Laboratories and small workshops degas resin, dry and store parts, leak-test housings and clean surfaces in low-pressure plasma. They need a box-shaped vacuum chamber for the bench, with a door and window in front and pipe connections behind. One person loads the trays, shuts the door with one hand and starts the pump. The door is opened only after venting. Users bring their own pump, gauge, valves and blanks, and wipe the inside clean between jobs. The window is for watching the load.

| Need | Target or limit |
|---|---|
| Yearly volume | 100 |
| Works cost | aim at 3,500 euros |
| Load that must pass in | 360 wide, 540 high, 560 deep (mm) |
| Outside, with handle and connections, door shut | at most 550 wide, 850 high, 850 deep (mm) |
| Mass, empty | at most 150 kg |
| Strength | full vacuum against 1,013 mbar, factor 2 on yield |
| Lowest pressure | 0.00001 mbar |
| Smallest pump | 10 m³/h, starting with the door only pushed shut |
| Temperature and gases | 5 to 80 °C; air, argon, oxygen plasma |
| Connections, all at the rear | seven KF40 and one KF16 to ISO 2861, centres at least 120 mm apart |
| Load on each KF40 | 3 kg, 100 mm beyond its face |
| Clear view | at least 130 mm across |
| Door swing | at least 90°; stays open on a bench 2° out of level |
| Pull to open, once vented | at most 60 N |
| Misuse | 150 N on the handle of the fully open door |
| Duty | 20 loads a day, 250 days a year, 10 years |

The designer's answer:

**What the air does to a box**

1. *Loads.* The load size leads to a bore of 400 x 600 mm. With a seal line 8 mm outside it, the air presses on door and rear wall with 416 x 616 x 0.1013 = 26 kN each. The sides of a bore 630 mm deep take 600 x 630 x 0.1013 = 38 kN each. The duty comes to 20 x 250 x 10 = 50,000 cycles.

2. *A box, not a cylinder.* A round vessel carries pressure better, but a 360 x 540 load has a diagonal of 649 mm, and the width limit is 550.

3. *Aluminium, not stainless steel.* Stiffness sets the flat walls. For equal bow, plain stainless walls could be 25 x (70/193)^(1/3) = 17.8 mm against 25 in aluminium, yet would weigh 2.1 times as much. The body alone would then be about 190 kg.

4. *One extruded tube.* Welded plates need four long seams, which warp the seal faces. Bolted plates need four long seals that must meet the end seals at the corners. Milling from solid turns over 500 kg of metal into 91 kg. A closed 6063-T6 extrusion has no joint along its length, and the cost aim decides for it. Its price is a section 789 mm across the corners, which few presses can make.

5. *Walls of 25 mm at the sides and 24 above and below.* As a closed frame, the section has a corner moment of 0.1013 x (425² - 425 x 624 + 624²)/12 = 2,570 N mm per mm, or 27 MPa in the 24 mm wall. The tall sides bow in about 0.8 mm at the open mouth. Walls of 30 mm would cut this to about 0.5, but add 20 kg and use up the mass limit. I keep 25 and let the door seat live with the movement.

**Closing the two ends**

6. *Rear wall.* A 6061-T6 plate, 15 mm thick and 20 over a 5 mm spigot, goes on with 14 M6 screws. The spigot has 0.12 mm of play per side in a milled rebate. It props the tube's sides, which would otherwise bow here too and drag across the seal.

7. *Front plate.* Hinges, catches and stay need metal outside the tube. Extruding the whole tube to the plate's 483 x 730 outline would add about 100 kg. A separate 15 mm frame of 5083 fits round a step in the tube, on eight M6 screws into the ribs. It lies 2 mm behind the mouth, so the door meets only the tube. Both plates reach 24 mm below the ribs and serve as feet.

**A door that the air shuts**

8. *No clamp.* Knobs or levers would add a second action to each load, when the air brings 26 kN by itself. The door needs only enough pull to let the pump start. Two sprung balls drop behind the heads of studs and bear on 30° ramps. At about 22 N of spring each, they draw with 2 x 22 x tan 30° = 25 N.

9. *Floating hinges.* The vented door only touches its seal lightly; the air then moves it in by 1.15 mm to full squeeze. Pins in round holes would hold the hinge side back against the air. Mine slide in slots and keep 0.5 mm spare at the end, so they never carry the air load. Each fork is set from behind, with the door shut, by up to 1 mm either way.

10. *The stop.* Four PTFE liner strips, each 360 x 4.5 mm, stand 0.3 mm proud of the door. The bowing tube slides on them instead of on bare metal. Their mean pressure is at most 26,000/(4 x 360 x 4.5) = 4 MPa. With a groove 3.7 mm deep, the 5.33 mm cord is squeezed to 4.0 mm, which is 25%. The groove is a dovetail with a mouth of 4.3 mm, so the ring stays in the open door.

11. *Door plate.* 5083, 450 x 710 x 20 mm. Without its window it would see about 22 MPa and sag 0.5 mm; beside the window I allow double the stress.

12. *Window.* A borosilicate pane, 174 x 12 mm, goes in from outside, so the air seats it. Its stress is 1.2 x 0.1013 x 85²/12² = 6.1 MPa. A 10 mm pane would see 8.8, above the 7 MPa that I allow for glass. PTFE lies on both faces and round the rim, so the glass touches no metal.

13. *End of swing.* A slotted acetal stay between the top ribs stops the door at 110°. A third sprung ball drops into a dimple in it. The force of 150 N on the handle acts 437 mm from the pins and the stay 60 mm, so the stay takes 1.1 kN, or 13 MPa beside its slot.

**Eight ports without a weld**

14. Flanges milled out of the wall would need plate of 20 + 14 + 3 = 37 mm, with 14 for the user's clamp and 3 for the rim, and nearly all of the extra would be cut away. Welded ones would warp the wall. Instead the wall has ISO 2861 recesses, and turned stubs are held by claws: four for each KF40, three for the KF16. The grid is 150 x 218 mm, with one of its nine places blank. The stubs leave 16.6 mm between claw and outer flange for the user's clamp. The blank place takes the body's earth terminal, an M5 screw and washer, without which a fault in the user's plasma supply could leave the body live. Its hole stops 5 mm short of the vacuum.

**Keeping the vacuum clean**

15. Metal inside is bare. All main seals are FKM. Every screw lies outside the seals, and no threaded hole breaks into the vacuum, so no screw needs venting. The plain bore can be wiped clean, but the 0.12 mm gap round the spigot can't; how to keep resin out of it has to be worked out.

**Making, at 100 a year**

- Tube: extruded, sawn long, then faced, stepped and tapped on a portal mill. It needs even walls and stock at both ends.
- Front plate: laser-cut, then milled. Its opening has round corners.
- Rear wall and door: milled from both sides of precision plate. The dovetail needs an entry hole for its cutter.
- Stubs, pins, studs, handle posts: turned, with necks and reliefs wide enough for the tools.
- Claws, leaves, forks, backings, stay: milled from bar or plate.
- Handle bar: sawn and tapped.
- Window ring, strips, pane bed: cut from sheet. Cushion: turned. Pane: cut and ground.
- Bought: O-rings, centring rings, bushes, ball plungers, dowels, clips, screws, nuts, washers. Both main seals are the same AS568-394 ring, and 26 screws are the same M6 x 20.

**Putting it together**

1. Fit centring rings, stubs, claws and earth terminal to the rear wall, then its seal; screw the wall to the tube crosswise at 7 N m.
2. Fit backings, jack screws, forks, stay and third plunger to the front plate; screw it to the tube.
3. Bond the strips into the door; add pane parts, window ring, handle, leaves and seal.
4. Hang the door, pin hinges and stay, fit greased studs, then the plungers with the door open.
5. Shut the door, set forks and studs, lock them, and test for leaks.

**Check against the brief**

| Target | Verdict |
|---|---|
| Load size | met: 400 x 600 x 625 mm, less 0.8 mm bow a side, for 360 x 540 x 560 |
| Outside | met: 483 x 730 x 753 mm; 754 vented; limit 550 x 850 x 850 |
| Mass | met: tube 91, rear wall 16, door 15.5, front plate 3, rest 3, about 128 kg of the 150 allowed |
| Factor 2 | met by hand for the tube: 6 x 2,570/17² = 53 MPa in the 17 mm land at its mouth, against 160/2 = 80 for 6063-T6; door, rear wall and the 3.3 mm left under the pane's groove to be tested |
| 0.00001 mbar | to be tested |
| 10 m³/h pump | to be tested; door, land and cord must be true to about 0.25 mm together |
| Temperature, gases | missed for plasma until a braid earths the door; the rest to be tested |
| Connections | met: seven and one, 150 mm apart at the closest, against 120 |
| Port load | met: 3.8 N m over 47 mm lifts one claw with 81 N; it clamps with about 770 |
| View | met: 150 mm against 130 |
| Swing | met: 110° against 90° |
| Stays open at 2° | to be tested; needs 1.4 N m, estimate 2 |
| Pull to open | to be tested; estimate 33 to 44 N greased, about 65 dry, which would miss, so the manual must say when to regrease the studs |
| 150 N on handle | not shown for the stay: 13 MPa beside its slot and 27 on the dowels lie below the 65 or so at which acetal yields at 20 °C, but the peak at the slot's end and the strength at 80 °C must be worked out; dowel seats, hinges and slamming to be tested |
| 50,000 cycles | to be tested; strips can be replaced |
| Cost | not costed: the 3,500 euros and the 100 a year stay open until a press quotes for the tube and the other parts are priced; served by the extrusion, bolted joints and shared seals and screws |

These weak spots stay open. The vented door is not gas-tight and holds no overpressure; the buyer has yet to be asked whether venting with argon needs more. Its corners lift a little under vacuum, so the seal is squeezed less there; the squeeze left must be calculated before release. The studs must stay greased, at an interval still to be found. The door rests on plastic, so anyone who fits an electrode must earth door and body separately. That last one I can't leave to the user, since plasma is in the brief, and the terminal on the rear wall earths only the body. So the need for plasma is missed: the door must have a flexible braid to the body, which the model doesn't have. Before release, its fixings, its length and a run that stays clear of hinges and seal over the whole swing have to be worked out, and it must be tested for 50,000 swings.

design.py (build123d, millimetres) builds the pieces and their assembly, and ends with product, the parts list, where each made piece names the folder of its shop programs. Its other words: bodies: what moves as one, the first standing still; joins: how the copies of a body hold; joints: a tree, each at 0 in the pose drawn; after: joints that move first; holds_by: the pair that keeps a setting, or hand, or load; stops: copies that meet at the end of a range; loops: pins that close a linkage; followers: pushed along until they touch; order: each copy with the way it comes from, and how far; show: about six seconds of the product at work; along: threaded on before the wire is fixed; yearly: how many are made in a year; spec: the ratings, loads, sizes and flows of such a product; turn: leaves its place by turning; fills: oil, gas, sand, potting or vacuum in a vessel, not drawn; tolerances: datums, sizes and fits that matter, by piece.

FILE: design.py
"""Extruded aluminium box vacuum chamber, 150 litres, with a floating hinged door and eight KF ports."""
from math import cos, radians, sin, tan

from build123d import *


# Tube. Its axis runs along x, and its mouth is x = 0.
BORE_W, BORE_H, BORE_R, DEPTH = 400, 600, 3, 630
TUBE_W, TUBE_H, TUBE_R = 450, 648, 2
RIB_W, OVER_RIBS, RIB_Y = 18, 682, (-156, -56, 56, 156)
LAND, LAND_R = 17, 10  # seal land round the mouth, which passes through the front plate
REBATE, REBATE_DEPTH = (BORE_W + 4, BORE_H + 4, 12), 6  # trues the bore's rear end for the spigot

# Front plate and rear wall, which are also the feet
FRONT_W, HEIGHT, PLATE_T, PLATE_R = 483, 730, 15, 5
GAP, PLATE_PLAY = 2, 1  # behind the land, and round the tube's step
OPENING = (BORE_W + 2 * (LAND + PLATE_PLAY), BORE_H + 2 * (LAND + PLATE_PLAY), LAND_R)
SPIGOT_H, SPIGOT_PLAY = 5, 0.12  # on the rear wall; it props the tube's sides against the air
SPIGOT = (REBATE[0] - 2 * SPIGOT_PLAY, REBATE[1] - 2 * SPIGOT_PLAY, REBATE[2])
STEP, BACK, MID = GAP + PLATE_T, DEPTH + PLATE_T, HEIGHT / 2
ROW_Z, COLUMN_Y, COLUMN_PITCH = 332, 218, 240
RIB_SCREWS = [(y, s * ROW_Z) for s in (1, -1) for y in RIB_Y]
REAR_SCREWS = RIB_SCREWS + [(s * COLUMN_Y, k * COLUMN_PITCH) for s in (1, -1) for k in (-1, 0, 1)]

# Screw holes, by thread size
PITCH = {4: 0.7, 5: 0.8, 6: 1, 8: 1.25}
CORE = {4: 3.3, 5: 4.2, 6: 5, 8: 6.8}
CLEAR = {4: 4.5, 5: 5.5, 6: 6.6, 8: 9}
COUNTERBORE = {5: (9.5, 5), 6: (11, 6.5), 8: (15, 8.5)}
COUNTERSINK = {4: 8.96, 5: 11.2}  # ISO 10642
BLIND = {4: (9.5, 12), 5: (10.5, 15), 6: (14, 17), 8: (14.5, 16.5)}  # depth of thread and of drill

# Door seal and rear seal: AS568-394 rings, squeezed 25% to a stop
CORD, GLAND, GROOVE_W = 5.33, 4, 7.2
SEAL_OUT, SEAL_R = 8, 18  # middle of the cord from the bore, and its corners
SEAL_W, SEAL_H = BORE_W + 2 * SEAL_OUT, BORE_H + 2 * SEAL_OUT
DOVETAIL_W, DOVETAIL_ANGLE, ENTRY_D, ENTRY = 9.5, 55, 10, (SEAL_W / 2, 240)  # keeps the ring in the door

# Stop strips, outside the seal: the tube's sides bow 0.8 under vacuum, and slide on these instead of the door's metal
STRIP_L, STRIP_W, STRIP_T, STRIP_OUT, STRIP_SEAT_W, STAND_OFF = 360, 4.5, 1, 6.5, 5, 0.3
STRIPS = [Rot(0, 0, 90 * k) * Pos(0, span / 2 + STRIP_OUT) for k, span in enumerate(2 * (SEAL_H, SEAL_W))]
DOVETAIL_DEPTH, STRIP_SINK = GLAND - STAND_OFF, STRIP_T - STAND_OFF

# Door, window and handle
DOOR_W, DOOR_H, DOOR_T, DOOR_R = 450, 710, 20, 10
DOOR_X, FACE_X = -STAND_OFF, -STAND_OFF - DOOR_T
WINDOW_D, RING_D, RING_T, RING_CHAMFER, RING_CIRCLE, RING_COUNT = 150, 205, 4, 1, 188, 6
RING_SCREWS = [(p.position.X, p.position.Y) for p in PolarLocations(RING_CIRCLE / 2, RING_COUNT, 90)]
PANE_D, PANE_T, PANE_CHAMFER, PANE_PLAY = 174, 12, 0.5, 0.2  # the window ring never clamps the glass hard
CUSHION_D, CUSHION_BORE, CUSHION_T, COLLAR_BORE, COLLAR_H = 178.4, 152, 1.5, 175, 7  # its collar centres the pane
BED_BORE, BED_T = 166, 0.5  # PTFE ring outside the seal, on which the air seats the pane
SEAT_D, SEAT_DEPTH = 180, CUSHION_T + PANE_PLAY + PANE_T + BED_T  # with room for the PTFE to grow at 80 C
PANE_SEAL_BORE, PANE_CORD, PANE_GROOVE_W, PANE_GROOVE_DEPTH = 154, 4, 5.4, 2.5  # 25% on the bed
BAR_D, HANDLE_Y, FINGER_GAP, POST_D, SADDLE = 20, -200, 36, 18, 4
CORNER_Z, FIXING_Y, FIXING_SINK = 337.5, 207.5, 7.5
CORNERS = (CORNER_Z, -CORNER_Z)  # heights of the hinges and of the handle posts

# Hinges: a bushed leaf on the door turns on a pin, which floats in the slots of a fork on the front plate
LEAF_T, LEAF_H, LEAF_L, LEAF_FILLET, KNUCKLE_R = 9, 16, 35, 6, 6.5
PIN_X, PIN_Y = DOOR_X - LEAF_T / 2, DOOR_W / 2 + KNUCKLE_R + 1
PIN_D, PIN_PLAY, PIN_L, PIN_HEAD_D, PIN_HEAD_H = 6, 0.06, 32, 10, 2
FLOAT, SWING = 1.15, 110  # the door's way from its stop until the seal is squeezed only 0.2, and its swing
SLOT_W, SLOT_SPARE = 6.05, 0.5  # with room for the anodising; the pin never bottoms under vacuum
SLOT_X, SLOT_L = (SLOT_SPARE - FLOAT) / 2, PIN_D - PIN_PLAY + SLOT_SPARE + FLOAT
BUSH_D, BUSH_L, BUSH_FLANGE_D, BUSH_FLANGE_T, END_PLAY = 8, 8, 12, 1, 0.4  # the lower flange bears the door
FORK_H, FORK_L, FORK_FILLET, FORK_LEAD, FOOT_T, FOOT_SINK = 29, 60, 4.5, 1, 9, 0.5
FORK_GAP = LEAF_H + 2 * BUSH_FLANGE_T + END_PLAY
FOOT_X = GAP + FOOT_SINK - PIN_X  # from the pin to the foot
POCKET_PLAY, POCKET_R = 0.2, 4.5
FORK_POCKET = (2 * (FORK_L + POCKET_R), FORK_H + POCKET_PLAY, POCKET_R)
LEAF_POCKET = (2 * (LEAF_L + POCKET_R), LEAF_H + POCKET_PLAY, POCKET_R)
CLIP_GROOVE_D, CLIP_D, CLIP_T, CLIP_GROOVE_W = 4, 9, 0.7, 0.75  # DIN 6799
CLIP_AT = FORK_H + 0.3  # under the pin's head

# Hinge adjusters, worked from behind with the door shut: two screws draw each fork onto two jack screws in its backing
BACKING_Y, BACKING_Z, BACKING_L, BACKING_H, BACKING_T = 197, 340.5, 56, 25, 12  # 4 clear of the raw tube
FORK_SCREWS, JACKS, ANCHORS = [(BACKING_Y + pitch / 2, BACKING_Y - pitch / 2) for pitch in (13, 40, 25)]
ANCHOR_Z, JACK_D, JACK_L, ADJUST = 345.5, 8, 20, 1  # the fork can be set so far either way
BACKING_SCREWS = [(y, s * ANCHOR_Z) for s in (1, -1) for y in ANCHORS]
FORK_SEAT = FOOT_SINK + FOOT_T + ADJUST

# Catches: a sprung ball in the door drops behind the head of a stud that is set from behind the front plate
CATCH_Y, CATCH_Z, SOCKET_D, SOCKET_DEPTH = -180, 335, 10, 16.5
CATCHES = [(CATCH_Y, s * CATCH_Z) for s in (1, -1)]
PLUNGER_X, PLUNGER_D, PLUNGER_L, BALL_D, BALL_STROKE = DOOR_X - 8, 8, 18, 4.5, 1.5
PLUNGER_SLANT, NOTCH_AT, NOTCH, NOTCH_DEPTH = 30, 20, (60, 40, POCKET_R), 14  # a key reaches it from the door's back
CATCH_PLACES = [Pos(at) * Rot(0, 0, s * PLUNGER_SLANT) for at, s in zip(CATCHES, (1, -1))]  # x points along the plunger
STUD_D, STUD_L, STUD_THREAD_L, STUD_SLOT_W, STUD_SLOT_DEPTH = 8, 50, 33, 1.2, 2
HEAD_D, NECK_D, NECK_END, RELIEF_D, HEAD_LAND, RAMP, LEAD_IN = 6.5, 3.5, 10, 6, 1, 30, 25
PLUNGER_OFF = HEAD_D / 2 + 0.3  # from the stud's axis to the plunger's nose
LEAD_L, RAMP_L = [(HEAD_D - NECK_D) / 2 / tan(radians(a)) for a in (LEAD_IN, RAMP)]
BALL_OFF = PLUNGER_OFF - BALL_STROKE + BALL_D / 2
CREST_X = PLUNGER_X - (BALL_D / 2 - (BALL_OFF - HEAD_D / 2) * cos(radians(RAMP))) / sin(radians(RAMP))
NUT_AF, NUT_H, WASHER_D, WASHER_BORE, WASHER_T = 13, 6.8, 16, 8.4, 1.6

# Stay: a slotted link between the top ribs turns on a dowel in the door, and ends the swing on a dowel in the front plate.
# It is of acetal, which runs dry on aluminium and cushions the stop; a third sprung ball drops into its ear and holds the door open.
STAY_Y, STAY_Z, STAY_W, STAY_T, STAY_SLOT = 115, 335, 16, 8, 5.4
EYE_X, GUIDE_X = DOOR_X - 8, GAP + PLATE_T / 2
STAY_GAP, STAY_ROOM, EYE_ROOM_OFF, EYE_DEPTH = 9, 58, 12, 17  # window in the plate, pocket in the door
DOWEL_D, DOWEL_HOLE, DOWEL_TIP, EYE_DOWEL_L, GUIDE_DOWEL_L = 5, 5.1, STAY_Z - 10, 20, 30
KEEPER_D, KEEPER_L, KEEPER_THREAD = 6, 8, 11.5  # a set screw over each dowel
STAY_OPEN = Vector(PIN_X - FLOAT - GUIDE_X, PIN_Y - STAY_Y) + Vector(EYE_X - PIN_X, STAY_Y - PIN_Y).rotate(Axis.Z, -SWING)
STAY_L, STAY_SLANT = STAY_OPEN.length - (STAY_SLOT - DOWEL_D) / 2, STAY_OPEN.get_angle(Vector(-1, 0))
STAY_SLOT_FROM = GUIDE_X - EYE_X - 3  # the dowel never bottoms under vacuum
DETENT_OFF, DETENT_GAP, DIMPLE_D, EAR_R, EAR_FILLET, STAY_BEVEL = 16, 0.4, 3.6, 5, 4, 1
DIMPLE = Vector(STAY_OPEN.length, 0) + Vector(0, DETENT_OFF).rotate(Axis.Z, STAY_SLANT)

# Ports, ISO 2861 KF40 and KF16: flange, recess and neck by bore
KF = {40: (55, 41.2, 44.5), 16: (30, 17.2, 20)}
KF_RIM, KF_TAPER, KF_RECESS, STUB_L = 3, 15, 2.5, 28
KF_WEB, KF_SEAL_W = 3.9, 5.6  # the centring ring's 5 mm cord, as squeezed by 22%
KF_SINK, KF_SEAT_OVER = 0.3, 1  # each seal face in the wall is milled below the brushed skin
PORT_Y, PORT_Z = 150, 218
PORTS = {40: [(i * PORT_Y, k * PORT_Z) for k in (1, 0, -1) for i in (-1, 0, 1) if (i, k) not in ((1, 0), (-1, -1))],
         16: [(PORT_Y, 0)]}
EARTH, EARTH_WASHER = (-PORT_Y, -PORT_Z), (10, 5.3, 1)  # earth terminal, on the grid's blank place
CLAW_ANGLES = {40: (0, 90, 180, 270), 16: (30, 150, 270)}
CLAW_W, CLAW_H, CLAW_NOSE, CLAW_SCREW = 12, 12, 3, 8.5  # lengths count from the flange's rim
CLAW_TAIL = {40: 16.5, 16: 21}
CLAW_PLAY, CLAW_STEP = 0.8, 3  # it stands on nose and heel
CLAW_RIM = (-CLAW_SCREW, 0, KF_WEB + KF_RIM - KF_SINK)  # where it meets the flange's rim, from its screw
PORT_X = BACK - KF_SINK
MOUTH_X = PORT_X + KF_WEB + STUB_L

EDGE = 0.5  # chamfer on the ends of turned pieces, and on the spigot
UP, DOWN = (Align.CENTER, Align.CENTER, Align.MIN), (Align.CENTER, Align.CENTER, Align.MAX)
FLIP = Rot(180, 0, 0)


def claw_places(size):
    """Each claw's screw on the rear wall, with x pointing away from its port."""
    return [Pos(port) * Rot(0, 0, a) * Pos(KF[size][0] / 2 + CLAW_SCREW, 0) for a in CLAW_ANGLES[size] for port in PORTS[size]]


def seal_course(out=0):
    """Width, height and corner radius of a line that runs beside the middle of the cord."""
    return SEAL_W + 2 * out, SEAL_H + 2 * out, SEAL_R + out


def on_top(points, z):
    return Locations(*[Pos(x, y, z) for x, y in points])


def underneath(points, z):
    return Locations(*[Pos(x, y, z) * FLIP for x, y in points])


def blind_thread(d):
    Cylinder(d / 2, BLIND[d][0], align=DOWN, mode=Mode.SUBTRACT)
    Cylinder(CORE[d] / 2, BLIND[d][1], align=DOWN, mode=Mode.SUBTRACT)


def sunk_hole(d, depth=None):
    CounterBoreHole(CLEAR[d] / 2, COUNTERBORE[d][0] / 2, depth or COUNTERBORE[d][1])


def dowel_hole(edge, z):
    """From a plate's top edge across the stay, tapped at its mouth."""
    with BuildPart() as hole, Locations(Pos(STAY_Y, edge, z) * Rot(90, 0, 0)):
        Cylinder(DOWEL_HOLE / 2, edge - DOWEL_TIP, align=UP)
        Cylinder(KEEPER_D / 2, KEEPER_THREAD, align=UP)
    return hole.part


def tube_section():
    with BuildSketch() as section:
        Rectangle(TUBE_W, TUBE_H)
        with Locations(*[(y, 0) for y in RIB_Y]):
            Rectangle(RIB_W, OVER_RIBS)
        fillet(section.vertices(), TUBE_R)
        RectangleRounded(BORE_W, BORE_H, BORE_R, mode=Mode.SUBTRACT)
    return section.sketch


def make_tube():
    with BuildPart() as tube:
        extrude(tube_section(), DEPTH)
        with BuildSketch():  # step for the front plate
            Rectangle(FRONT_W, HEIGHT)
            RectangleRounded(BORE_W + 2 * LAND, BORE_H + 2 * LAND, LAND_R, mode=Mode.SUBTRACT)
        extrude(amount=STEP, mode=Mode.SUBTRACT)
        with BuildSketch(Plane.XY.offset(DEPTH)):
            RectangleRounded(*REBATE)
        extrude(amount=-REBATE_DEPTH, mode=Mode.SUBTRACT)
        with underneath(RIB_SCREWS, STEP):
            blind_thread(6)
        with on_top(REAR_SCREWS, DEPTH):
            blind_thread(6)
    return tube.part


def make_front_plate():
    with BuildPart() as plate:
        with BuildSketch():
            RectangleRounded(FRONT_W, HEIGHT, PLATE_R)
            RectangleRounded(*OPENING, mode=Mode.SUBTRACT)
        extrude(amount=PLATE_T)
        with BuildSketch():
            with Locations(*[(PIN_Y, z) for z in CORNERS]):
                RectangleRounded(*FORK_POCKET)
        extrude(amount=FORK_SEAT, mode=Mode.SUBTRACT)
        with BuildSketch(), Locations((STAY_Y, STAY_Z)):
            SlotOverall(STAY_ROOM, STAY_GAP)
        extrude(amount=PLATE_T, mode=Mode.SUBTRACT)
        add(dowel_hole(HEIGHT / 2, GUIDE_X - GAP), mode=Mode.SUBTRACT)
        with Locations(Pos(STAY_Y + DETENT_OFF, HEIGHT / 2, GUIDE_X - GAP) * Rot(-90, 0, 0)):
            Hole(PLUNGER_D / 2, HEIGHT / 2 - STAY_Z)
        with underneath(RIB_SCREWS, 0):
            sunk_hole(6)
        with Locations(*[(y, z) for y in FORK_SCREWS for z in CORNERS]):
            Hole(CLEAR[6] / 2)
        with Locations(*[(y, z) for y in JACKS for z in CORNERS]):
            Hole(CLEAR[JACK_D] / 2)
        with underneath(BACKING_SCREWS, FORK_SEAT):
            CounterSinkHole(CLEAR[5] / 2, COUNTERSINK[5] / 2, counter_sink_angle=90)
        with Locations(*CATCHES):
            Hole(STUD_D / 2)
    return plate.part


def make_rear_wall():
    with BuildPart() as wall:
        with BuildSketch():
            RectangleRounded(TUBE_W, HEIGHT, PLATE_R)
        extrude(amount=PLATE_T)
        with BuildSketch():
            RectangleRounded(*SPIGOT)
        extrude(amount=-SPIGOT_H)
        chamfer(wall.edges().group_by(Axis.Z)[0], EDGE)
        with BuildSketch():  # the ring hugs the groove's inner wall, where the air pushes it
            RectangleRounded(*seal_course(GROOVE_W - CORD / 2))
            RectangleRounded(*seal_course(-CORD / 2), mode=Mode.SUBTRACT)
        extrude(amount=GLAND, mode=Mode.SUBTRACT)
        with on_top(REAR_SCREWS, PLATE_T):
            sunk_hole(6)
        for size, ports in PORTS.items():
            with on_top(ports, PLATE_T):  # ISO 2861 recess for the centring ring
                CounterBoreHole(size / 2, KF[size][1] / 2, KF_SINK + KF_RECESS)
                Hole((KF[size][0] + KF_SEAT_OVER) / 2, KF_SINK)
            with Locations((0, 0, PLATE_T)), Locations(*claw_places(size)):
                blind_thread(5)
        with on_top([EARTH], PLATE_T):
            blind_thread(5)
    return wall.part


def seal_sweep(section):
    """A section swept round the mouth, along the middle of the cord."""
    with BuildSketch() as course:
        RectangleRounded(*seal_course())
    with BuildPart() as loop:
        with BuildSketch(Plane.XZ), Locations((SEAL_W / 2, 0)):
            add(section)
        sweep(path=course.wire())
    return loop.part


def make_main_seal():
    with BuildSketch() as cord:
        Circle(CORD / 2)
    return seal_sweep(cord.sketch)


def make_door():
    with BuildSketch() as dovetail, Locations((0, -DOVETAIL_DEPTH / 2)):
        Trapezoid(DOVETAIL_W, DOVETAIL_DEPTH, DOVETAIL_ANGLE)
    groove = seal_sweep(dovetail.sketch)
    with BuildPart() as door:
        Box(DOOR_W, DOOR_H, DOOR_T, align=DOWN)
        fillet(door.edges().filter_by(Axis.Y).group_by(Axis.Z)[0], DOOR_R)
        add(groove, mode=Mode.SUBTRACT)
        with Locations(ENTRY):  # lets the cutter in, and a pick under the ring
            Hole(ENTRY_D / 2, DOVETAIL_DEPTH)
        with BuildSketch():
            RectangleRounded(*seal_course(STRIP_OUT + STRIP_SEAT_W / 2))
            RectangleRounded(*seal_course(STRIP_OUT - STRIP_SEAT_W / 2), mode=Mode.SUBTRACT)
        extrude(amount=-STRIP_SINK, mode=Mode.SUBTRACT)
        with underneath([(0, 0)], -DOOR_T):
            CounterBoreHole(WINDOW_D / 2, SEAT_D / 2, SEAT_DEPTH)
        with BuildSketch(Plane.XY.offset(SEAT_DEPTH - DOOR_T)):
            Circle(PANE_SEAL_BORE / 2 + PANE_GROOVE_W)
            Circle(PANE_SEAL_BORE / 2, mode=Mode.SUBTRACT)
        extrude(amount=PANE_GROOVE_DEPTH, mode=Mode.SUBTRACT)
        with underneath(RING_SCREWS, -DOOR_T):
            blind_thread(4)
        with BuildSketch():
            with Locations(*[(PIN_Y, z) for z in CORNERS]):
                RectangleRounded(*LEAF_POCKET)
        extrude(amount=-LEAF_T, mode=Mode.SUBTRACT)
        with BuildSketch(), Locations((STAY_Y + EYE_ROOM_OFF, STAY_Z)):
            SlotOverall(STAY_ROOM, STAY_GAP)
        extrude(amount=-EYE_DEPTH, mode=Mode.SUBTRACT)
        add(dowel_hole(DOOR_H / 2, EYE_X - DOOR_X), mode=Mode.SUBTRACT)
        with underneath([(FIXING_Y, z) for z in CORNERS], -DOOR_T):
            sunk_hole(8, FIXING_SINK)
        with Locations(*[(HANDLE_Y, z) for z in CORNERS]):
            sunk_hole(8)
        with Locations(*CATCHES):
            Hole(SOCKET_D / 2, SOCKET_DEPTH)
        with BuildSketch(), Locations(*CATCH_PLACES), Locations((NOTCH_AT, 0)):
            RectangleRounded(*NOTCH, align=(Align.MIN, Align.CENTER))
        extrude(amount=-NOTCH_DEPTH, mode=Mode.SUBTRACT)
        with Locations(*CATCH_PLACES), Locations(Pos(NOTCH_AT, 0, PLUNGER_X - DOOR_X) * Rot(0, 90, 0)):
            Hole(PLUNGER_D / 2, NOTCH_AT)
    return door.part


def make_stop_strip():
    with BuildPart() as strip:
        Box(STRIP_L, STRIP_W, STRIP_T, align=UP)
    return strip.part


def make_window_ring():
    with BuildPart() as ring:
        Cylinder(RING_D / 2, RING_T, align=UP)
        chamfer(ring.edges().sort_by(Axis.Z)[-1], RING_CHAMFER)
        Hole(WINDOW_D / 2)
        with on_top(RING_SCREWS, RING_T):
            CounterSinkHole(CLEAR[4] / 2, COUNTERSINK[4] / 2, counter_sink_angle=90)
    return ring.part


def make_pane():
    with BuildPart() as pane:
        Cylinder(PANE_D / 2, PANE_T, align=UP)
        chamfer(pane.edges().filter_by(GeomType.CIRCLE), PANE_CHAMFER)
    return pane.part


def make_washer(outside, bore, thickness):
    with BuildPart() as washer:
        Cylinder(outside / 2, thickness, align=UP)
        Hole(bore / 2)
    return washer.part


def make_pane_cushion():
    with BuildPart() as cushion:
        Cylinder(CUSHION_D / 2, COLLAR_H, align=UP)
        with Locations((0, 0, COLLAR_H)):
            CounterBoreHole(CUSHION_BORE / 2, COLLAR_BORE / 2, COLLAR_H - CUSHION_T)
    return cushion.part


def make_pane_bed():
    return make_washer(CUSHION_D, BED_BORE, BED_T)


def make_o_ring(bore, cord):
    with BuildPart() as ring:
        Torus((bore + cord) / 2, cord / 2)
    return ring.part


def make_handle_bar():
    with BuildPart() as bar:
        Cylinder(BAR_D / 2, DOOR_H, rotation=(90, 0, 0))
        chamfer(bar.edges().filter_by(GeomType.CIRCLE), EDGE)
        with on_top([(0, z) for z in CORNERS], BAR_D / 2):
            blind_thread(8)
    return bar.part


def make_handle_post():
    with BuildPart() as post:
        Cylinder(POST_D / 2, FINGER_GAP + SADDLE, align=UP)
        Hole(CLEAR[8] / 2)
        with Locations((0, 0, FINGER_GAP + BAR_D / 2)):
            Cylinder(BAR_D / 2, BAR_D, rotation=(90, 0, 0), mode=Mode.SUBTRACT)
    return post.part


def leaf_outline():
    with BuildSketch() as outline:
        Circle(KNUCKLE_R)
        Rectangle(LEAF_T, LEAF_L, align=(Align.CENTER, Align.MAX))
        fillet(outline.vertices().group_by(Axis.Y)[1], LEAF_FILLET)
    return outline.sketch


def make_hinge_leaf():
    with BuildPart() as leaf:
        extrude(leaf_outline(), LEAF_H / 2, both=True)
        Hole(BUSH_D / 2)
        with Locations(Pos(0, FIXING_Y - PIN_Y) * Rot(0, 90, 0)):
            Hole(8 / 2)
    return leaf.part


def fork_outline():
    with BuildSketch() as outline:
        Circle(KNUCKLE_R)
        Polygon((0, KNUCKLE_R), (0, -KNUCKLE_R), (FOOT_X, -KNUCKLE_R), (FOOT_X, -FORK_L),
                (FOOT_X + FOOT_T, -FORK_L), (FOOT_X + FOOT_T, KNUCKLE_R), align=None)
        fillet(outline.vertices().sort_by_distance((FOOT_X, -KNUCKLE_R))[0], FORK_FILLET)
    return outline.sketch


def make_hinge_fork():
    with BuildPart() as fork:
        extrude(fork_outline(), FORK_H / 2, both=True)
        with BuildSketch(Plane.XZ):  # the gap flares to lead the bushes in
            with Locations((0, END_PLAY / 2)):
                Rectangle(2 * FOOT_X, FORK_GAP)
            with Locations((FORK_LEAD / 2 - KNUCKLE_R, END_PLAY / 2)):
                Trapezoid(FORK_GAP + 2 * FORK_LEAD, FORK_LEAD, 45, rotation=-90)
        extrude(amount=FORK_L, both=True, mode=Mode.SUBTRACT)
        with BuildSketch(), Locations((SLOT_X, 0)):
            SlotOverall(SLOT_L, SLOT_W)
        extrude(amount=FORK_H / 2, both=True, mode=Mode.SUBTRACT)
        with Locations(*[Pos(FOOT_X, y - PIN_Y) * Rot(0, -90, 0) for y in FORK_SCREWS]):
            Hole(6 / 2)
    return fork.part


def on_backing(ys, z):
    return [(y - BACKING_Y, z - BACKING_Z) for y in ys]


def make_hinge_backing():
    with BuildPart() as backing:
        Box(BACKING_L, BACKING_H, BACKING_T, align=UP)
        with on_top(on_backing(FORK_SCREWS, CORNER_Z), BACKING_T):
            sunk_hole(6)
        with Locations(*on_backing(JACKS, CORNER_Z)):
            Hole(JACK_D / 2)
        with Locations(*on_backing(ANCHORS, ANCHOR_Z)):
            Hole(5 / 2)
    return backing.part


def make_hinge_pin():
    with BuildPart() as pin:
        Cylinder(PIN_HEAD_D / 2, PIN_HEAD_H, align=UP)
        Cylinder((PIN_D - PIN_PLAY) / 2, PIN_L, align=DOWN)
        rims = pin.edges().filter_by(GeomType.CIRCLE).sort_by(Axis.Z)
        chamfer([rims[0], rims[-1]], EDGE)
        with BuildSketch(Plane.XY.offset(-CLIP_AT)):
            Circle(PIN_D / 2)
            Circle(CLIP_GROOVE_D / 2, mode=Mode.SUBTRACT)
        extrude(amount=-CLIP_GROOVE_W, mode=Mode.SUBTRACT)
    return pin.part


def stay_outline():
    with BuildSketch() as outline:
        with Locations((STAY_L / 2, 0)):
            SlotCenterToCenter(STAY_L, STAY_W)
        with Locations(DIMPLE):
            Circle(EAR_R)
        fillet(outline.vertices().filter_by(lambda v: abs(v.X - DIMPLE.X) < EAR_R).group_by(Axis.Y)[0], EAR_FILLET)
    return outline.sketch


def make_stay():
    with BuildPart() as stay:
        extrude(stay_outline(), STAY_T)
        top = stay.faces().sort_by(Axis.Z)[-1]
        chamfer(top.edges(), STAY_BEVEL / tan(radians(RAMP)), STAY_BEVEL, reference=top)  # the ball's ramp
        with BuildSketch():
            with Locations(((STAY_SLOT_FROM + STAY_L) / 2, 0)):
                SlotCenterToCenter(STAY_L - STAY_SLOT_FROM, STAY_SLOT)
            Circle(STAY_SLOT / 2)
        extrude(amount=STAY_T, mode=Mode.SUBTRACT)
        with Locations((DIMPLE.X, DIMPLE.Y, STAY_T)):
            Cone(0, DIMPLE_D / 2, DIMPLE_D / 2, align=DOWN, mode=Mode.SUBTRACT)
    return stay.part


def stud_profile():
    """Radius and length from the tip: lead-in, head, ramp, neck, relief and thread."""
    shoulder, bevel = STUD_L - STUD_THREAD_L, (STUD_D - RELIEF_D) / 2
    return [(NECK_D / 2, 0), (HEAD_D / 2, LEAD_L), (HEAD_D / 2, LEAD_L + HEAD_LAND), (NECK_D / 2, LEAD_L + HEAD_LAND + RAMP_L),
            (NECK_D / 2, NECK_END), (RELIEF_D / 2, NECK_END + (RELIEF_D - NECK_D) / 2), (RELIEF_D / 2, shoulder - bevel),
            (STUD_D / 2, shoulder), (STUD_D / 2, STUD_L - bevel), (RELIEF_D / 2, STUD_L)]


def make_catch_stud():
    with BuildPart() as stud:
        with BuildSketch(Plane.XZ):
            Polygon((0, 0), *stud_profile(), (0, STUD_L), align=None)
        revolve(axis=Axis.Z)
        with Locations((0, 0, STUD_L)):
            Box(2 * STUD_D, STUD_SLOT_W, STUD_SLOT_DEPTH, align=DOWN, mode=Mode.SUBTRACT)
    return stud.part


def flange_root(size):
    """Thickness of a KF flange where its back meets the neck."""
    return KF_RIM + (KF[size][0] - KF[size][2]) / 2 * tan(radians(KF_TAPER))


def make_stub(size):
    flange, recess, neck = [d / 2 for d in KF[size]]
    with BuildPart() as stub:
        with BuildSketch(Plane.XZ):  # an ISO 2861 flange at each end
            Polygon((recess, 0), (flange, 0), (flange, KF_RIM), (neck, flange_root(size)), (neck, STUB_L / 2),
                    (size / 2, STUB_L / 2), (size / 2, KF_RECESS), (recess, KF_RECESS), align=None)
            mirror(about=Plane.XZ.offset(-STUB_L / 2))
        revolve(axis=Axis.Z)
    return stub.part


def make_kf40_stub():
    return make_stub(40)


def make_kf16_stub():
    return make_stub(16)


def make_claw(size=40):
    length = CLAW_NOSE + CLAW_TAIL[size]
    with BuildPart() as claw:
        with Locations((length / 2 - CLAW_NOSE - CLAW_SCREW, 0)):
            Box(length, CLAW_W, CLAW_H, align=UP)
        with Locations(Pos(CLAW_RIM) * Rot(0, KF_TAPER, 0)):  # nose and relief lie at the flange's taper
            with Locations((CLAW_PLAY - length, 0, 0), (0, 0, -CLAW_STEP)):
                Box(2 * length, CLAW_W, CLAW_H, align=DOWN, mode=Mode.SUBTRACT)
        with Locations((0, 0, CLAW_H)):
            sunk_hole(5)
    return claw.part


def make_long_claw():
    return make_claw(16)


def make_screw(d, length, head, key):
    """A socket screw; head is its outline as (radius, height), from the shank up."""
    top = head[-1][1]
    with BuildPart() as screw:
        with BuildSketch(Plane.XZ):
            Polygon((0, -length), (d / 2 - EDGE, -length), (d / 2, EDGE - length), *head, (0, top), align=None)
        revolve(axis=Axis.Z)
        with BuildSketch(Plane.XY.offset(top)):
            RegularPolygon(key / 2, 6, major_radius=False)
        extrude(amount=-0.6 * key, mode=Mode.SUBTRACT)
    return screw.part


def make_cap_screw(d, length, head_d, key):
    return make_screw(d, length, [(d / 2, 0), (head_d / 2, 0), (head_d / 2, d - EDGE), (head_d / 2 - EDGE, d)], key)


def make_countersunk_screw(d, length, key):
    return make_screw(d, length, [(d / 2, (d - COUNTERSINK[d]) / 2), (COUNTERSINK[d] / 2, 0)], key)


def make_set_screw(d, length):
    return make_screw(d, length, [(d / 2, 0)], d / 2)


def make_dowel(length):
    with BuildPart() as dowel:
        Cylinder(DOWEL_D / 2, length, align=UP)
        chamfer(dowel.edges().filter_by(GeomType.CIRCLE), EDGE / 2)
    return dowel.part


def make_nut():
    with BuildPart() as nut:
        with BuildSketch():
            RegularPolygon(NUT_AF / 2, 6, major_radius=False)
        extrude(amount=NUT_H)
        Hole(STUD_D / 2)
    return nut.part


def make_hinge_bush():
    with BuildPart() as bush:
        Cylinder(BUSH_FLANGE_D / 2, BUSH_FLANGE_T, align=UP)
        Cylinder(BUSH_D / 2, BUSH_L - BUSH_FLANGE_T, align=DOWN)
        Hole(PIN_D / 2)
    return bush.part


def make_pin_clip():
    with BuildPart() as clip:
        with BuildSketch():
            Circle(CLIP_D / 2)
            Circle(CLIP_GROOVE_D / 2, mode=Mode.SUBTRACT)
            Rectangle(CLIP_D, 0.84 * CLIP_GROOVE_D, align=(Align.MIN, Align.CENTER), mode=Mode.SUBTRACT)
        extrude(amount=CLIP_T)
    return clip.part


def make_plunger_body():
    with BuildPart() as body:
        add(Pos(0, 0, -PLUNGER_L) * FLIP * make_set_screw(PLUNGER_D, PLUNGER_L))
        Hole(BALL_D / 2 + 0.02, 0.6 * PLUNGER_L)
    return body.part


def make_plunger_ball():
    with BuildPart() as ball, Locations((0, 0, BALL_STROKE - BALL_D / 2)):
        Sphere(BALL_D / 2)
    return ball.part


def make_centring_ring(size):
    with BuildPart() as ring:
        Cylinder(size / 2 + 0.5, 8)
        Cylinder(size / 2 + 1, KF_WEB)
        Hole(size / 2)
    return ring.part


def make_kf_seal(size):
    with BuildPart() as seal:
        with BuildSketch(Plane.XZ), Locations((size / 2 + 1 + KF_SEAL_W / 2, 0)):
            RectangleRounded(KF_SEAL_W, KF_WEB, 0.4 * KF_WEB)
        revolve(axis=Axis.Z)
    return seal.part


def rearward(x, y=0, z=0):
    """A place counted from the middle of the mouth; the piece's z points to the rear."""
    return Pos(x, y, MID + z) * Plane.YZ.location


def forward(x, y=0, z=0):
    return rearward(x, y, z) * FLIP


def on_pin(z):
    return Pos(PIN_X, PIN_Y, MID + z)


def on_dowel(x, up=0):
    return Pos(x, STAY_Y, MID + DOWEL_TIP + up)

PLUNGERS = [rearward(PLUNGER_X) * place * Pos(PLUNGER_OFF, 0) * Rot(0, -90, 0) for place in CATCH_PLACES]
PLUNGERS += [Pos(GUIDE_X, STAY_Y + DETENT_OFF, MID + STAY_Z - STAY_GAP / 2 + STAY_T + DETENT_GAP) * FLIP]

if __name__ == "__main__":
    seal, stub, claw, long_claw, bush = make_main_seal(), make_kf40_stub(), make_claw(), make_long_claw(), make_hinge_bush()
    plate_screw, claw_screw, handle_screw = make_cap_screw(6, 20, 10, 5), make_cap_screw(5, 16, 8.5, 4), make_cap_screw(8, 60, 13, 6)
    ring_screw, backing_screw = make_countersunk_screw(4, 12, 2.5), make_countersunk_screw(5, 16, 3)
    leaf_screw = make_screw(8, 12, [(4, 0), (7, 0), (7, 0.7), (6.3, 1.8), (2.9, 4.4)], 5)
    assembly = Compound(children=[
        rearward(0) * make_tube(),  # Tube-1
        rearward(GAP) * make_front_plate(),  # Front plate-1
        rearward(DEPTH) * make_rear_wall(),  # Rear wall-1
        rearward(DEPTH + GLAND - CORD / 2) * seal,  # Rear seal-1
        *[rearward(BACK - COUNTERBORE[6][1], *p) * plate_screw for p in REAR_SCREWS],  # Rear screw
        *[forward(GAP + COUNTERBORE[6][1], *p) * plate_screw for p in RIB_SCREWS],  # Front screw
        *[rearward(PORT_X + KF_WEB / 2, *p) * make_centring_ring(40) for p in PORTS[40]],  # KF40 centring ring
        *[rearward(PORT_X + KF_WEB / 2, *p) * make_kf_seal(40) for p in PORTS[40]],  # KF40 seal
        *[rearward(PORT_X + KF_WEB, *p) * stub for p in PORTS[40]],  # KF40 stub
        *[rearward(PORT_X + KF_WEB / 2, *p) * make_centring_ring(16) for p in PORTS[16]],  # KF16 centring ring
        *[rearward(PORT_X + KF_WEB / 2, *p) * make_kf_seal(16) for p in PORTS[16]],  # KF16 seal
        *[rearward(PORT_X + KF_WEB, *p) * make_kf16_stub() for p in PORTS[16]],  # KF16 stub
        *[rearward(BACK) * p * claw for p in claw_places(40)],  # Claw
        *[rearward(BACK) * p * long_claw for p in claw_places(16)],  # Long claw
        *[rearward(BACK + CLAW_H - COUNTERBORE[5][1]) * p * claw_screw for p in claw_places(40) + claw_places(16)],  # Claw screw
        rearward(BACK, *EARTH) * make_washer(*EARTH_WASHER),  # Earth washer-1
        rearward(BACK + EARTH_WASHER[2], *EARTH) * make_cap_screw(5, 10, 8.5, 4),  # Earth screw-1
        rearward(DOOR_X) * make_door(),  # Door-1
        rearward(CORD / 2 - GLAND) * seal,  # Door seal-1
        *[forward(0) * p * make_stop_strip() for p in STRIPS],  # Stop strip
        rearward(FACE_X + SEAT_DEPTH + PANE_GROOVE_DEPTH - PANE_CORD / 2) * make_o_ring(PANE_SEAL_BORE, PANE_CORD),  # Pane seal-1
        forward(FACE_X + SEAT_DEPTH) * make_pane_bed(),  # Pane bed-1
        forward(FACE_X + SEAT_DEPTH - BED_T) * make_pane(),  # Pane-1
        rearward(FACE_X) * make_pane_cushion(),  # Pane cushion-1
        forward(FACE_X) * make_window_ring(),  # Window ring-1
        *[forward(FACE_X - RING_T, *p) * ring_screw for p in RING_SCREWS],  # Ring screw
        rearward(FACE_X - FINGER_GAP - BAR_D / 2, HANDLE_Y) * make_handle_bar(),  # Handle bar-1
        *[forward(FACE_X, HANDLE_Y, z) * make_handle_post() for z in CORNERS],  # Handle post
        *[rearward(DOOR_X - COUNTERBORE[8][1], HANDLE_Y, z) * handle_screw for z in CORNERS],  # Handle screw
        *[on_pin(z) * make_hinge_leaf() for z in CORNERS],  # Hinge leaf
        *[forward(FACE_X + FIXING_SINK, FIXING_Y, z) * leaf_screw for z in CORNERS],  # Leaf screw
        *[on_pin(z) * make_hinge_fork() for z in CORNERS],  # Hinge fork
        *[rearward(STEP, BACKING_Y) * Rot(0, 0, a) * Pos(0, BACKING_Z) * make_hinge_backing() for a in (0, 180)],  # Hinge backing
        *[forward(GAP + FORK_SEAT, *p) * backing_screw for p in BACKING_SCREWS],  # Backing screw
        *[rearward(GAP + FOOT_SINK + FOOT_T + JACK_L, y, z) * make_set_screw(JACK_D, JACK_L) for z in CORNERS for y in JACKS],  # Jack screw
        *[rearward(STEP + BACKING_T - COUNTERBORE[6][1], y, z) * plate_screw for z in CORNERS for y in FORK_SCREWS],  # Fork screw
        *[on_pin(z) * Rot(a, 0, 0) * Pos(0, 0, LEAF_H / 2) * bush for z in CORNERS for a in (0, 180)],  # Hinge bush
        *[on_pin(z + FORK_H / 2) * make_hinge_pin() for z in CORNERS],  # Hinge pin
        *[on_pin(z + FORK_H / 2 - CLIP_AT - CLIP_GROOVE_W) * Rot(0, 0, -90) * make_pin_clip() for z in CORNERS],  # Pin clip
        Pos(EYE_X, STAY_Y, MID + STAY_Z - STAY_GAP / 2) * make_stay(),  # Stay-1
        on_dowel(EYE_X) * make_dowel(EYE_DOWEL_L),  # Eye dowel-1
        on_dowel(GUIDE_X) * make_dowel(GUIDE_DOWEL_L),  # Guide dowel-1
        on_dowel(EYE_X, EYE_DOWEL_L + KEEPER_L) * make_set_screw(KEEPER_D, KEEPER_L),  # Dowel screw-1
        on_dowel(GUIDE_X, GUIDE_DOWEL_L + KEEPER_L) * make_set_screw(KEEPER_D, KEEPER_L),  # Dowel screw-2
        *[rearward(CREST_X - HEAD_LAND - LEAD_L, *p) * make_catch_stud() for p in CATCHES],  # Catch stud
        *[rearward(STEP, *p) * make_washer(WASHER_D, WASHER_BORE, WASHER_T) for p in CATCHES],  # Stud washer
        *[rearward(STEP + WASHER_T + k * NUT_H, *p) * make_nut() for k in (0, 1) for p in CATCHES],  # Stud nut
        *[p * make_plunger_body() for p in PLUNGERS],  # Plunger body
        *[p * make_plunger_ball() for p in PLUNGERS],  # Plunger ball
    ])


def copies(name, count, first=1):
    return [f"{name}-{first + k}" for k in range(count)]


def put(names, way, travel):
    return {"put": names, "from": way, "travel": travel}


def claw_steps(name, size):
    """Claws come down beside the outer flange, and slide in over the inner one."""
    n = len(PORTS[size])
    return [{"put": copies(name, n, 1 + k * n), "path": [[0, 5 * cos(radians(a)), 5 * sin(radians(a))], [40, 0, 0]]}
            for k, a in enumerate(CLAW_ANGLES[size])]


def leaf_steps(k):
    """A bush is pressed into the leaf from each side, and the leaf is laid in the door."""
    bushes = [put([f"Hinge bush-{2 * k - 1}"], ABOVE, 20), put([f"Hinge bush-{2 * k}"], BELOW, 20)]
    return [{"group": f"leaf {k}", "steps": [{"put": [f"Hinge leaf-{k}"]}, *bushes]}, put([f"@leaf {k}"], REAR, 30)]


def made(folder, material, finish="brushed aluminium"):
    return {"folder": folder, "material": material, "finish": finish}


def stainless(name):
    return {"bought": name, "material": "stainless steel 304", "finish": "stainless"}


def fkm(name):
    return {"bought": name, "material": "rubber FKM", "finish": "black rubber"}


def dowel(length, grams):
    return {"bought": f"hardened dowel pin {DOWEL_D} m6 x {length}, steel, ISO 8734", "material": "hardened steel, 60 HRC",
            "finish": "ground steel", "grams": grams}


def held(*features):
    return {"general": "ISO 2768-mK", "features": features}


def face(at, place, **finish):
    return {"at": at, "place": place, **finish}


def flanks(outline, z):
    return [face(at, 0.06) for s in (1, -1) for at in ([s * outline[0] / 2, 0, z], [0, s * outline[1] / 2, z])]


def pattern(points, z):
    return [{"at": [*at, z], "position": 0.2} for at in points]


def kf_face(size, x, y, z, inward):
    """ISO 2861: the seal face, and a recess that is never under size."""
    return face([x, y + KF[size][0] / 2 - KF_RIM, z], 0.1, ra=0.8), {"at": [x, y + KF[size][1] / 2, z + inward], "size": "H11"}


FRONT, REAR, ABOVE, BELOW = [-1, 0, 0], [1, 0, 0], [0, 0, 1], [0, 0, -1]
PLUNGER = "ball plunger M8 x 18, socket, steel, 15 to 30 N"
BALL_WAYS = [-place.z_axis.direction for place in PLUNGERS]
CENTRING = {size: f"centering ring KF{size}, stainless with FKM O-ring" for size in KF}
SHELL = ["Tube-1", "Rear wall-1", "Door-1", "Pane-1", "KF16 stub-1", *copies("KF40 stub", len(PORTS[40]))]
SEALS = ["Door seal-1", "Rear seal-1", "Pane seal-1",
         *[name for size in KF for part in ("centring ring", "seal") for name in copies(f"KF{size} {part}", len(PORTS[size]))]]
ATMOSPHERE = 1.013
AIR_LOAD = round(ATMOSPHERE / 10 * SEAL_W * SEAL_H, -2)  # newtons on all that lies within a main seal

product = {
    "name": "Aluminium box vacuum chamber, 150 litres",
    "yearly": 100,
    "pieces": {
        "Tube": made("tube", "aluminium 6063-T6"),
        "Front plate": {**made("front_plate", "aluminium 5083"), "threads": [
            {"male": False, "d": STUD_D, "pitch": PITCH[STUD_D], "from": [*p, 0], "to": [*p, PLATE_T]} for p in CATCHES]},
        "Rear wall": made("rear_wall", "aluminium 6061-T6"),
        "Door": made("door", "aluminium 5083"),
        "KF40 stub": made("kf40_stub", "aluminium 6061-T6", "aluminium"),
        "KF16 stub": made("kf16_stub", "aluminium 6061-T6", "aluminium"),
        "Claw": made("claw", "aluminium 6061-T6", "aluminium"),
        "Long claw": made("long_claw", "aluminium 6061-T6", "aluminium"),
        "Pane": made("pane", "borosilicate glass 3.3", "clear"),
        "Pane cushion": made("pane_cushion", "PTFE", "white plastic"),
        "Pane bed": made("pane_bed", "PTFE", "white plastic"),
        "Stop strip": made("stop_strip", "PTFE slideway liner", "dark grey plastic"),
        "Window ring": made("window_ring", "aluminium 5083"),
        "Handle bar": made("handle_bar", "aluminium 6061-T6", "anodised aluminium"),
        "Handle post": made("handle_post", "aluminium 6061-T6", "anodised aluminium"),
        "Hinge leaf": made("hinge_leaf", "stainless steel 304", "stainless"),
        "Hinge fork": made("hinge_fork", "aluminium 6061-T6", "hard anodised aluminium"),
        "Hinge backing": made("hinge_backing", "aluminium 6061-T6", "aluminium"),
        "Hinge pin": made("hinge_pin", "stainless steel 17-4PH", "stainless"),
        "Stay": made("stay", "acetal (POM)", "white plastic"),
        "Catch stud": {**made("catch_stud", "stainless steel 17-4PH", "stainless"), "threads": [
            {"male": True, "d": STUD_D, "pitch": PITCH[STUD_D], "from": [0, 0, STUD_L - STUD_THREAD_L], "to": [0, 0, STUD_L]}]},
        "Rear seal": {**fkm("O-ring AS568-394, 633.48 x 5.33, FKM 70"), "grams": 83},
        "Door seal": {**fkm("O-ring AS568-394, 633.48 x 5.33, FKM 70"), "grams": 83},
        "Pane seal": fkm(f"ORING {PANE_SEAL_BORE}x{PANE_CORD}"),
        "KF40 centring ring": {**stainless(CENTRING[40]), "grams": 6},
        "KF40 seal": {**fkm(CENTRING[40]), "grams": 5.4},
        "KF16 centring ring": {**stainless(CENTRING[16]), "grams": 2.5},
        "KF16 seal": {**fkm(CENTRING[16]), "grams": 2.6},
        "Rear screw": stainless("ISO4762 M6x20"),
        "Front screw": stainless("ISO4762 M6x20"),
        "Claw screw": stainless("ISO4762 M5x16"),
        "Earth washer": stainless("ISO7089 M5"),
        "Earth screw": stainless("ISO4762 M5x10"),
        "Handle screw": stainless("ISO4762 M8x60"),
        "Ring screw": stainless("ISO10642 M4x12"),
        "Fork screw": stainless("ISO4762 M6x20"),
        "Jack screw": stainless("ISO4026 M8x20"),
        "Backing screw": stainless("ISO10642 M5x16"),
        "Leaf screw": {"bought": "ISO7380 M8x12", "finish": "blackened steel"},
        "Stud washer": stainless("ISO7089 M8"),
        "Stud nut": stainless("ISO4032 M8"),
        "Eye dowel": dowel(EYE_DOWEL_L, 3.1),
        "Guide dowel": dowel(GUIDE_DOWEL_L, 4.6),
        "Dowel screw": stainless("ISO4026 M6x8"),
        "Pin clip": {"bought": "DIN6799 4"},
        "Hinge bush": {"bought": "flanged plain bush 6 x 8 x 8, flange 12, plastic", "material": "filled pa6 with solid lubricant",
                       "finish": "dark grey plastic", "grams": 0.3},
        "Plunger body": {"bought": PLUNGER, "material": "mild steel", "finish": "steel", "grams": 5, "threads": [
            {"male": True, "d": PLUNGER_D, "pitch": PITCH[PLUNGER_D], "from": [0, 0, -PLUNGER_L], "to": [0, 0, 0]}]},
        "Plunger ball": {"bought": PLUNGER, "material": "hardened steel", "finish": "hardened steel", "grams": 0.4},
    },
    "bodies": {  # hinge pins and clips float with the door, but need not turn with it
        "chamber": ["Tube-1"],
        "door": ["Door-1", "Door seal-1", "Pane seal-1", "Pane-1", "Pane cushion-1", "Window ring-1", "Handle bar-1",
                 *copies("Ring screw", RING_COUNT), *copies("Handle post", 2), *copies("Handle screw", 2), "Eye dowel-1", "Dowel screw-1",
                 *copies("Hinge leaf", 2), *copies("Hinge bush", 4), *copies("Leaf screw", 2), *copies("Plunger body", 2),
                 *copies("Hinge pin", 2), *copies("Pin clip", 2), *copies("Stop strip", len(STRIPS)), "Pane bed-1"],
        "stay": ["Stay-1"],
        "upper ball": ["Plunger ball-1"],
        "lower ball": ["Plunger ball-2"],
        "stay ball": ["Plunger ball-3"],
    },
    "joins": [[f"Hinge bush-{k + 1}", f"Hinge leaf-{k // 2 + 1}", "press"] for k in range(4)]
             + [[strip, "Door-1", "glue"] for strip in copies("Stop strip", len(STRIPS))],  # epoxy on the liner's etched side
    "joints": [
        {"name": "door", "type": "turn-slide", "on": "chamber", "moves": "door", "at": [PIN_X, PIN_Y, MID], "axis": FRONT, "about": BELOW,
         "range": {"slide": [0, FLOAT], "turn": [0, SWING]}, "after": {"door.slide": FLOAT}, "holds_by": ["Plunger ball-1", "Catch stud-1"]},
        {"name": "stay", "type": "hinge", "on": "door", "moves": "stay", "at": [EYE_X, STAY_Y, MID + STAY_Z], "axis": ABOVE, "range": [0, SWING - STAY_SLANT]},
        *[{"name": f"{end} catch", "type": "slide", "on": on, "moves": f"{end} ball", "at": list(place.position), "axis": list(way), "range": [0, BALL_STROKE]}
          for end, on, place, way in zip(("upper", "lower", "stay"), ("door", "door", "chamber"), PLUNGERS, BALL_WAYS)],
    ],
    "loops": [{"between": ["stay", "chamber"], "type": "slot", "at": [GUIDE_X, STAY_Y, MID + STAY_Z], "axis": ABOVE, "along": REAR}],
    "stops": [
        {"joint": "door.slide", "at": 0, "between": ["Stop strip-1", "Tube-1"]},
        {"joint": "door.slide", "at": FLOAT, "between": ["Hinge pin-1", "Hinge fork-1"]},
        {"joint": "door.turn", "at": 0, "between": ["Door seal-1", "Tube-1"]},
        {"joint": "door.turn", "at": SWING, "between": ["Stay-1", "Guide dowel-1"]},
    ],
    "followers": [
        {"joint": "upper catch", "between": ["Plunger ball-1", "Catch stud-1"], "toward": -1},
        {"joint": "lower catch", "between": ["Plunger ball-2", "Catch stud-2"], "toward": -1},
        {"joint": "stay catch", "between": ["Plunger ball-3", "Stay-1"], "toward": -1},
    ],
    "order": [
        {"put": ["Tube-1"]},
        {"group": "rear", "steps": [
            {"put": ["Rear wall-1"]},
            *[put([f"KF{size} centring ring-{k + 1}", f"KF{size} seal-{k + 1}"], REAR, 20) for size in KF for k in range(len(PORTS[size]))],
            put(copies("KF40 stub", len(PORTS[40])) + ["KF16 stub-1"], REAR, 20),
            *claw_steps("Claw", 40),
            *claw_steps("Long claw", 16),
            put(copies("Claw screw", len(claw_places(40) + claw_places(16))), REAR, 50),  # crosswise, 2 N m
            put(["Earth washer-1"], REAR, 40),
            put(["Earth screw-1"], REAR, 40),
            put(["Rear seal-1"], FRONT, 20)]},
        put(["@rear"], REAR, 30),
        put(copies("Rear screw", len(REAR_SCREWS)), REAR, 70),  # crosswise, 7 N m, thread lock
        {"group": "front", "steps": [
            {"put": ["Front plate-1"]},
            put(copies("Hinge backing", 2), REAR, 20),
            put(copies("Backing screw", 4), FRONT, 40),  # thread lock
            put(copies("Jack screw", 4), REAR, 30),
            put(copies("Hinge fork", 2), FRONT, 20),
            put(copies("Fork screw", 4), REAR, 40),  # 5 N m, once the shut door is set on its seal
            put(["Stay-1"], REAR, 50),
            put(["Guide dowel-1"], ABOVE, 50),
            put(["Dowel screw-2"], ABOVE, 20),  # thread lock
            put(["Plunger body-3", "Plunger ball-3"], ABOVE, 40)]},  # thread lock
        put(["@front"], FRONT, 220),
        put(copies("Front screw", len(RIB_SCREWS)), FRONT, 50),
        {"group": "door", "steps": [
            {"put": ["Door-1"]},
            put(copies("Stop strip", len(STRIPS)), REAR, 20),
            *[put([name], FRONT, 30) for name in ("Pane seal-1", "Pane bed-1", "Pane-1", "Pane cushion-1", "Window ring-1")],
            put(copies("Ring screw", RING_COUNT), FRONT, 20),
            put(copies("Handle post", 2), FRONT, 20),
            put(["Handle bar-1"], FRONT, 20),
            put(copies("Handle screw", 2), REAR, 80),  # thread lock
            *leaf_steps(1),
            *leaf_steps(2),
            put(copies("Leaf screw", 2), FRONT, 80),  # thread lock
            put(["Door seal-1"], REAR, 20)]},
        put(["@door"], FRONT, 40),
        put(["Hinge pin-1"], ABOVE, 50),
        {"put": ["Hinge pin-2"], "path": [[0, 0, 40], [0, 30, 0]]},
        put(copies("Pin clip", 2), [0, 1, 0], 30),
        put(["Eye dowel-1"], ABOVE, 40),
        put(["Dowel screw-1"], ABOVE, 20),  # thread lock
        put(copies("Catch stud", 2), REAR, 60),  # head and ramp greased with PFPE vacuum grease
        put(copies("Stud washer", 2), REAR, 40),
        put(copies("Stud nut", 2), REAR, 40),
        put(copies("Stud nut", 2, 3), REAR, 40),
        *[put([f"Plunger body-{k + 1}", f"Plunger ball-{k + 1}"], list(way), NOTCH_AT)
          for k, way in enumerate(BALL_WAYS[:2])],  # from their notches, with the door open; thread lock
    ],
    "show": [
        {"move": {"door.slide": FLOAT}, "seconds": 0.5},
        {"move": {"door.slide": FLOAT, "door.turn": SWING}, "seconds": 2.5},
        {"move": {"door.slide": FLOAT, "door.turn": 0}, "seconds": 2.5},
        {"move": {"door.slide": 0}, "seconds": 0.5},
    ],
    "tolerances": {  # seal faces and what sets their squeeze, the spigot, hole patterns, and the fits of the hinges
        "Tube": held(*[face([0, SEAL_H / 2, z], 0.06, ra=0.8) for z in (0, DEPTH)], *flanks(REBATE, DEPTH - SPIGOT_H / 2),
                     *pattern(RIB_SCREWS, STEP + 5), *pattern(REAR_SCREWS, DEPTH - 5)),
        "Front plate": held(*pattern(RIB_SCREWS, PLATE_T - 1), *[face([BACKING_Y, z + s * FORK_POCKET[1] / 2, 1], 0.06) for z in CORNERS for s in (1, -1)]),
        "Rear wall": held(face([0, SEAL_H / 2, GLAND], 0.05, ra=0.8), *flanks(SPIGOT, -SPIGOT_H / 2), *pattern(REAR_SCREWS, 1),
                          *[feature for size in KF for at in PORTS[size] for feature in kf_face(size, *at, PLATE_T - KF_SINK, -1)]),
        **{f"KF{size} stub": held(*kf_face(size, 0, 0, 0, 1), *kf_face(size, 0, 0, STUB_L, -1)) for size in KF},
        "Door": held(face([0, SEAL_H / 2, -DOVETAIL_DEPTH], 0.05, ra=0.8), face([0, SEAL_H / 2 + STRIP_OUT, -STRIP_SINK], 0.05),
                     face([0, (PANE_SEAL_BORE + PANE_CORD) / 2, SEAT_DEPTH + PANE_GROOVE_DEPTH - DOOR_T], 0.05, ra=0.8),
                     face([0, PANE_D / 2, SEAT_DEPTH - DOOR_T], 0.05), {"at": [0, SEAT_D / 2, 1 - DOOR_T], "size": "H11"},
                     *[face([FIXING_Y, z + s * LEAF_POCKET[1] / 2, -1], 0.06) for z in CORNERS for s in (1, -1)]),
        "Stop strip": held(face([0, 0, STRIP_T], 0.05)),
        "Pane": held(face([0, 0, PANE_T], 0.1), {"at": [0, PANE_D / 2, PANE_T / 2], "size": "h12"}),
        "Pane cushion": held(face([0, BED_BORE / 2, CUSHION_T], 0.05), {"at": [0, CUSHION_D / 2, 1], "size": "h12"}),
        "Hinge leaf": held({"at": [0, 0, 0], "size": "H7"}, *[face([0, -LEAF_L / 2, s * LEAF_H / 2], 0.025) for s in (1, -1)]),
        "Hinge fork": held(*[face([SLOT_X, s * SLOT_W / 2, z], 0.025) for s in (1, -1) for z in (FORK_H / 2 - 1, 1 - FORK_H / 2)],
                           *[face([FOOT_X, 0, s * FORK_H / 2], 0.025) for s in (1, -1)]),
        "Hinge pin": held({"at": [0, (PIN_D - PIN_PLAY) / 2, -FORK_H / 2], "size": "h9", "ra": 0.8}),
    },
    "fills": [{"in": "Tube-1", "of": "vacuum", "litres": 150}],  # the ports are open as sold; the user's pump, valves and blanks close them
    "spec": {
        "size": [753, FRONT_W, HEIGHT], "grams": 128000,
        "mates": [[f"KF{size} stub-{k + 1}", f"KF{size} flange", [MOUTH_X, y, MID + z], REAR] for size in KF for k, (y, z) in enumerate(PORTS[size])],
        "vacuum": SHELL, "wetted": SHELL + SEALS,
        "mbar": 1e-5, "bake_c": 80, "range_c": [5, 80], "meets": ["air", "Ar", "O2 plasma"],
        "flows": [{"of": "air", "bar": 1, "in": [MOUTH_X - 5, PORT_Y, MID], "out": [MOUTH_X - 5, y, MID + z], "bore": 15} for y, z in PORTS[40]],
        "loads": [{"in": "Tube-1", "bar": -ATMOSPHERE}, {"on": "Door-1", "newtons": AIR_LOAD, "way": REAR}, {"on": "Rear wall-1", "newtons": AIR_LOAD, "way": FRONT}],
    },
}
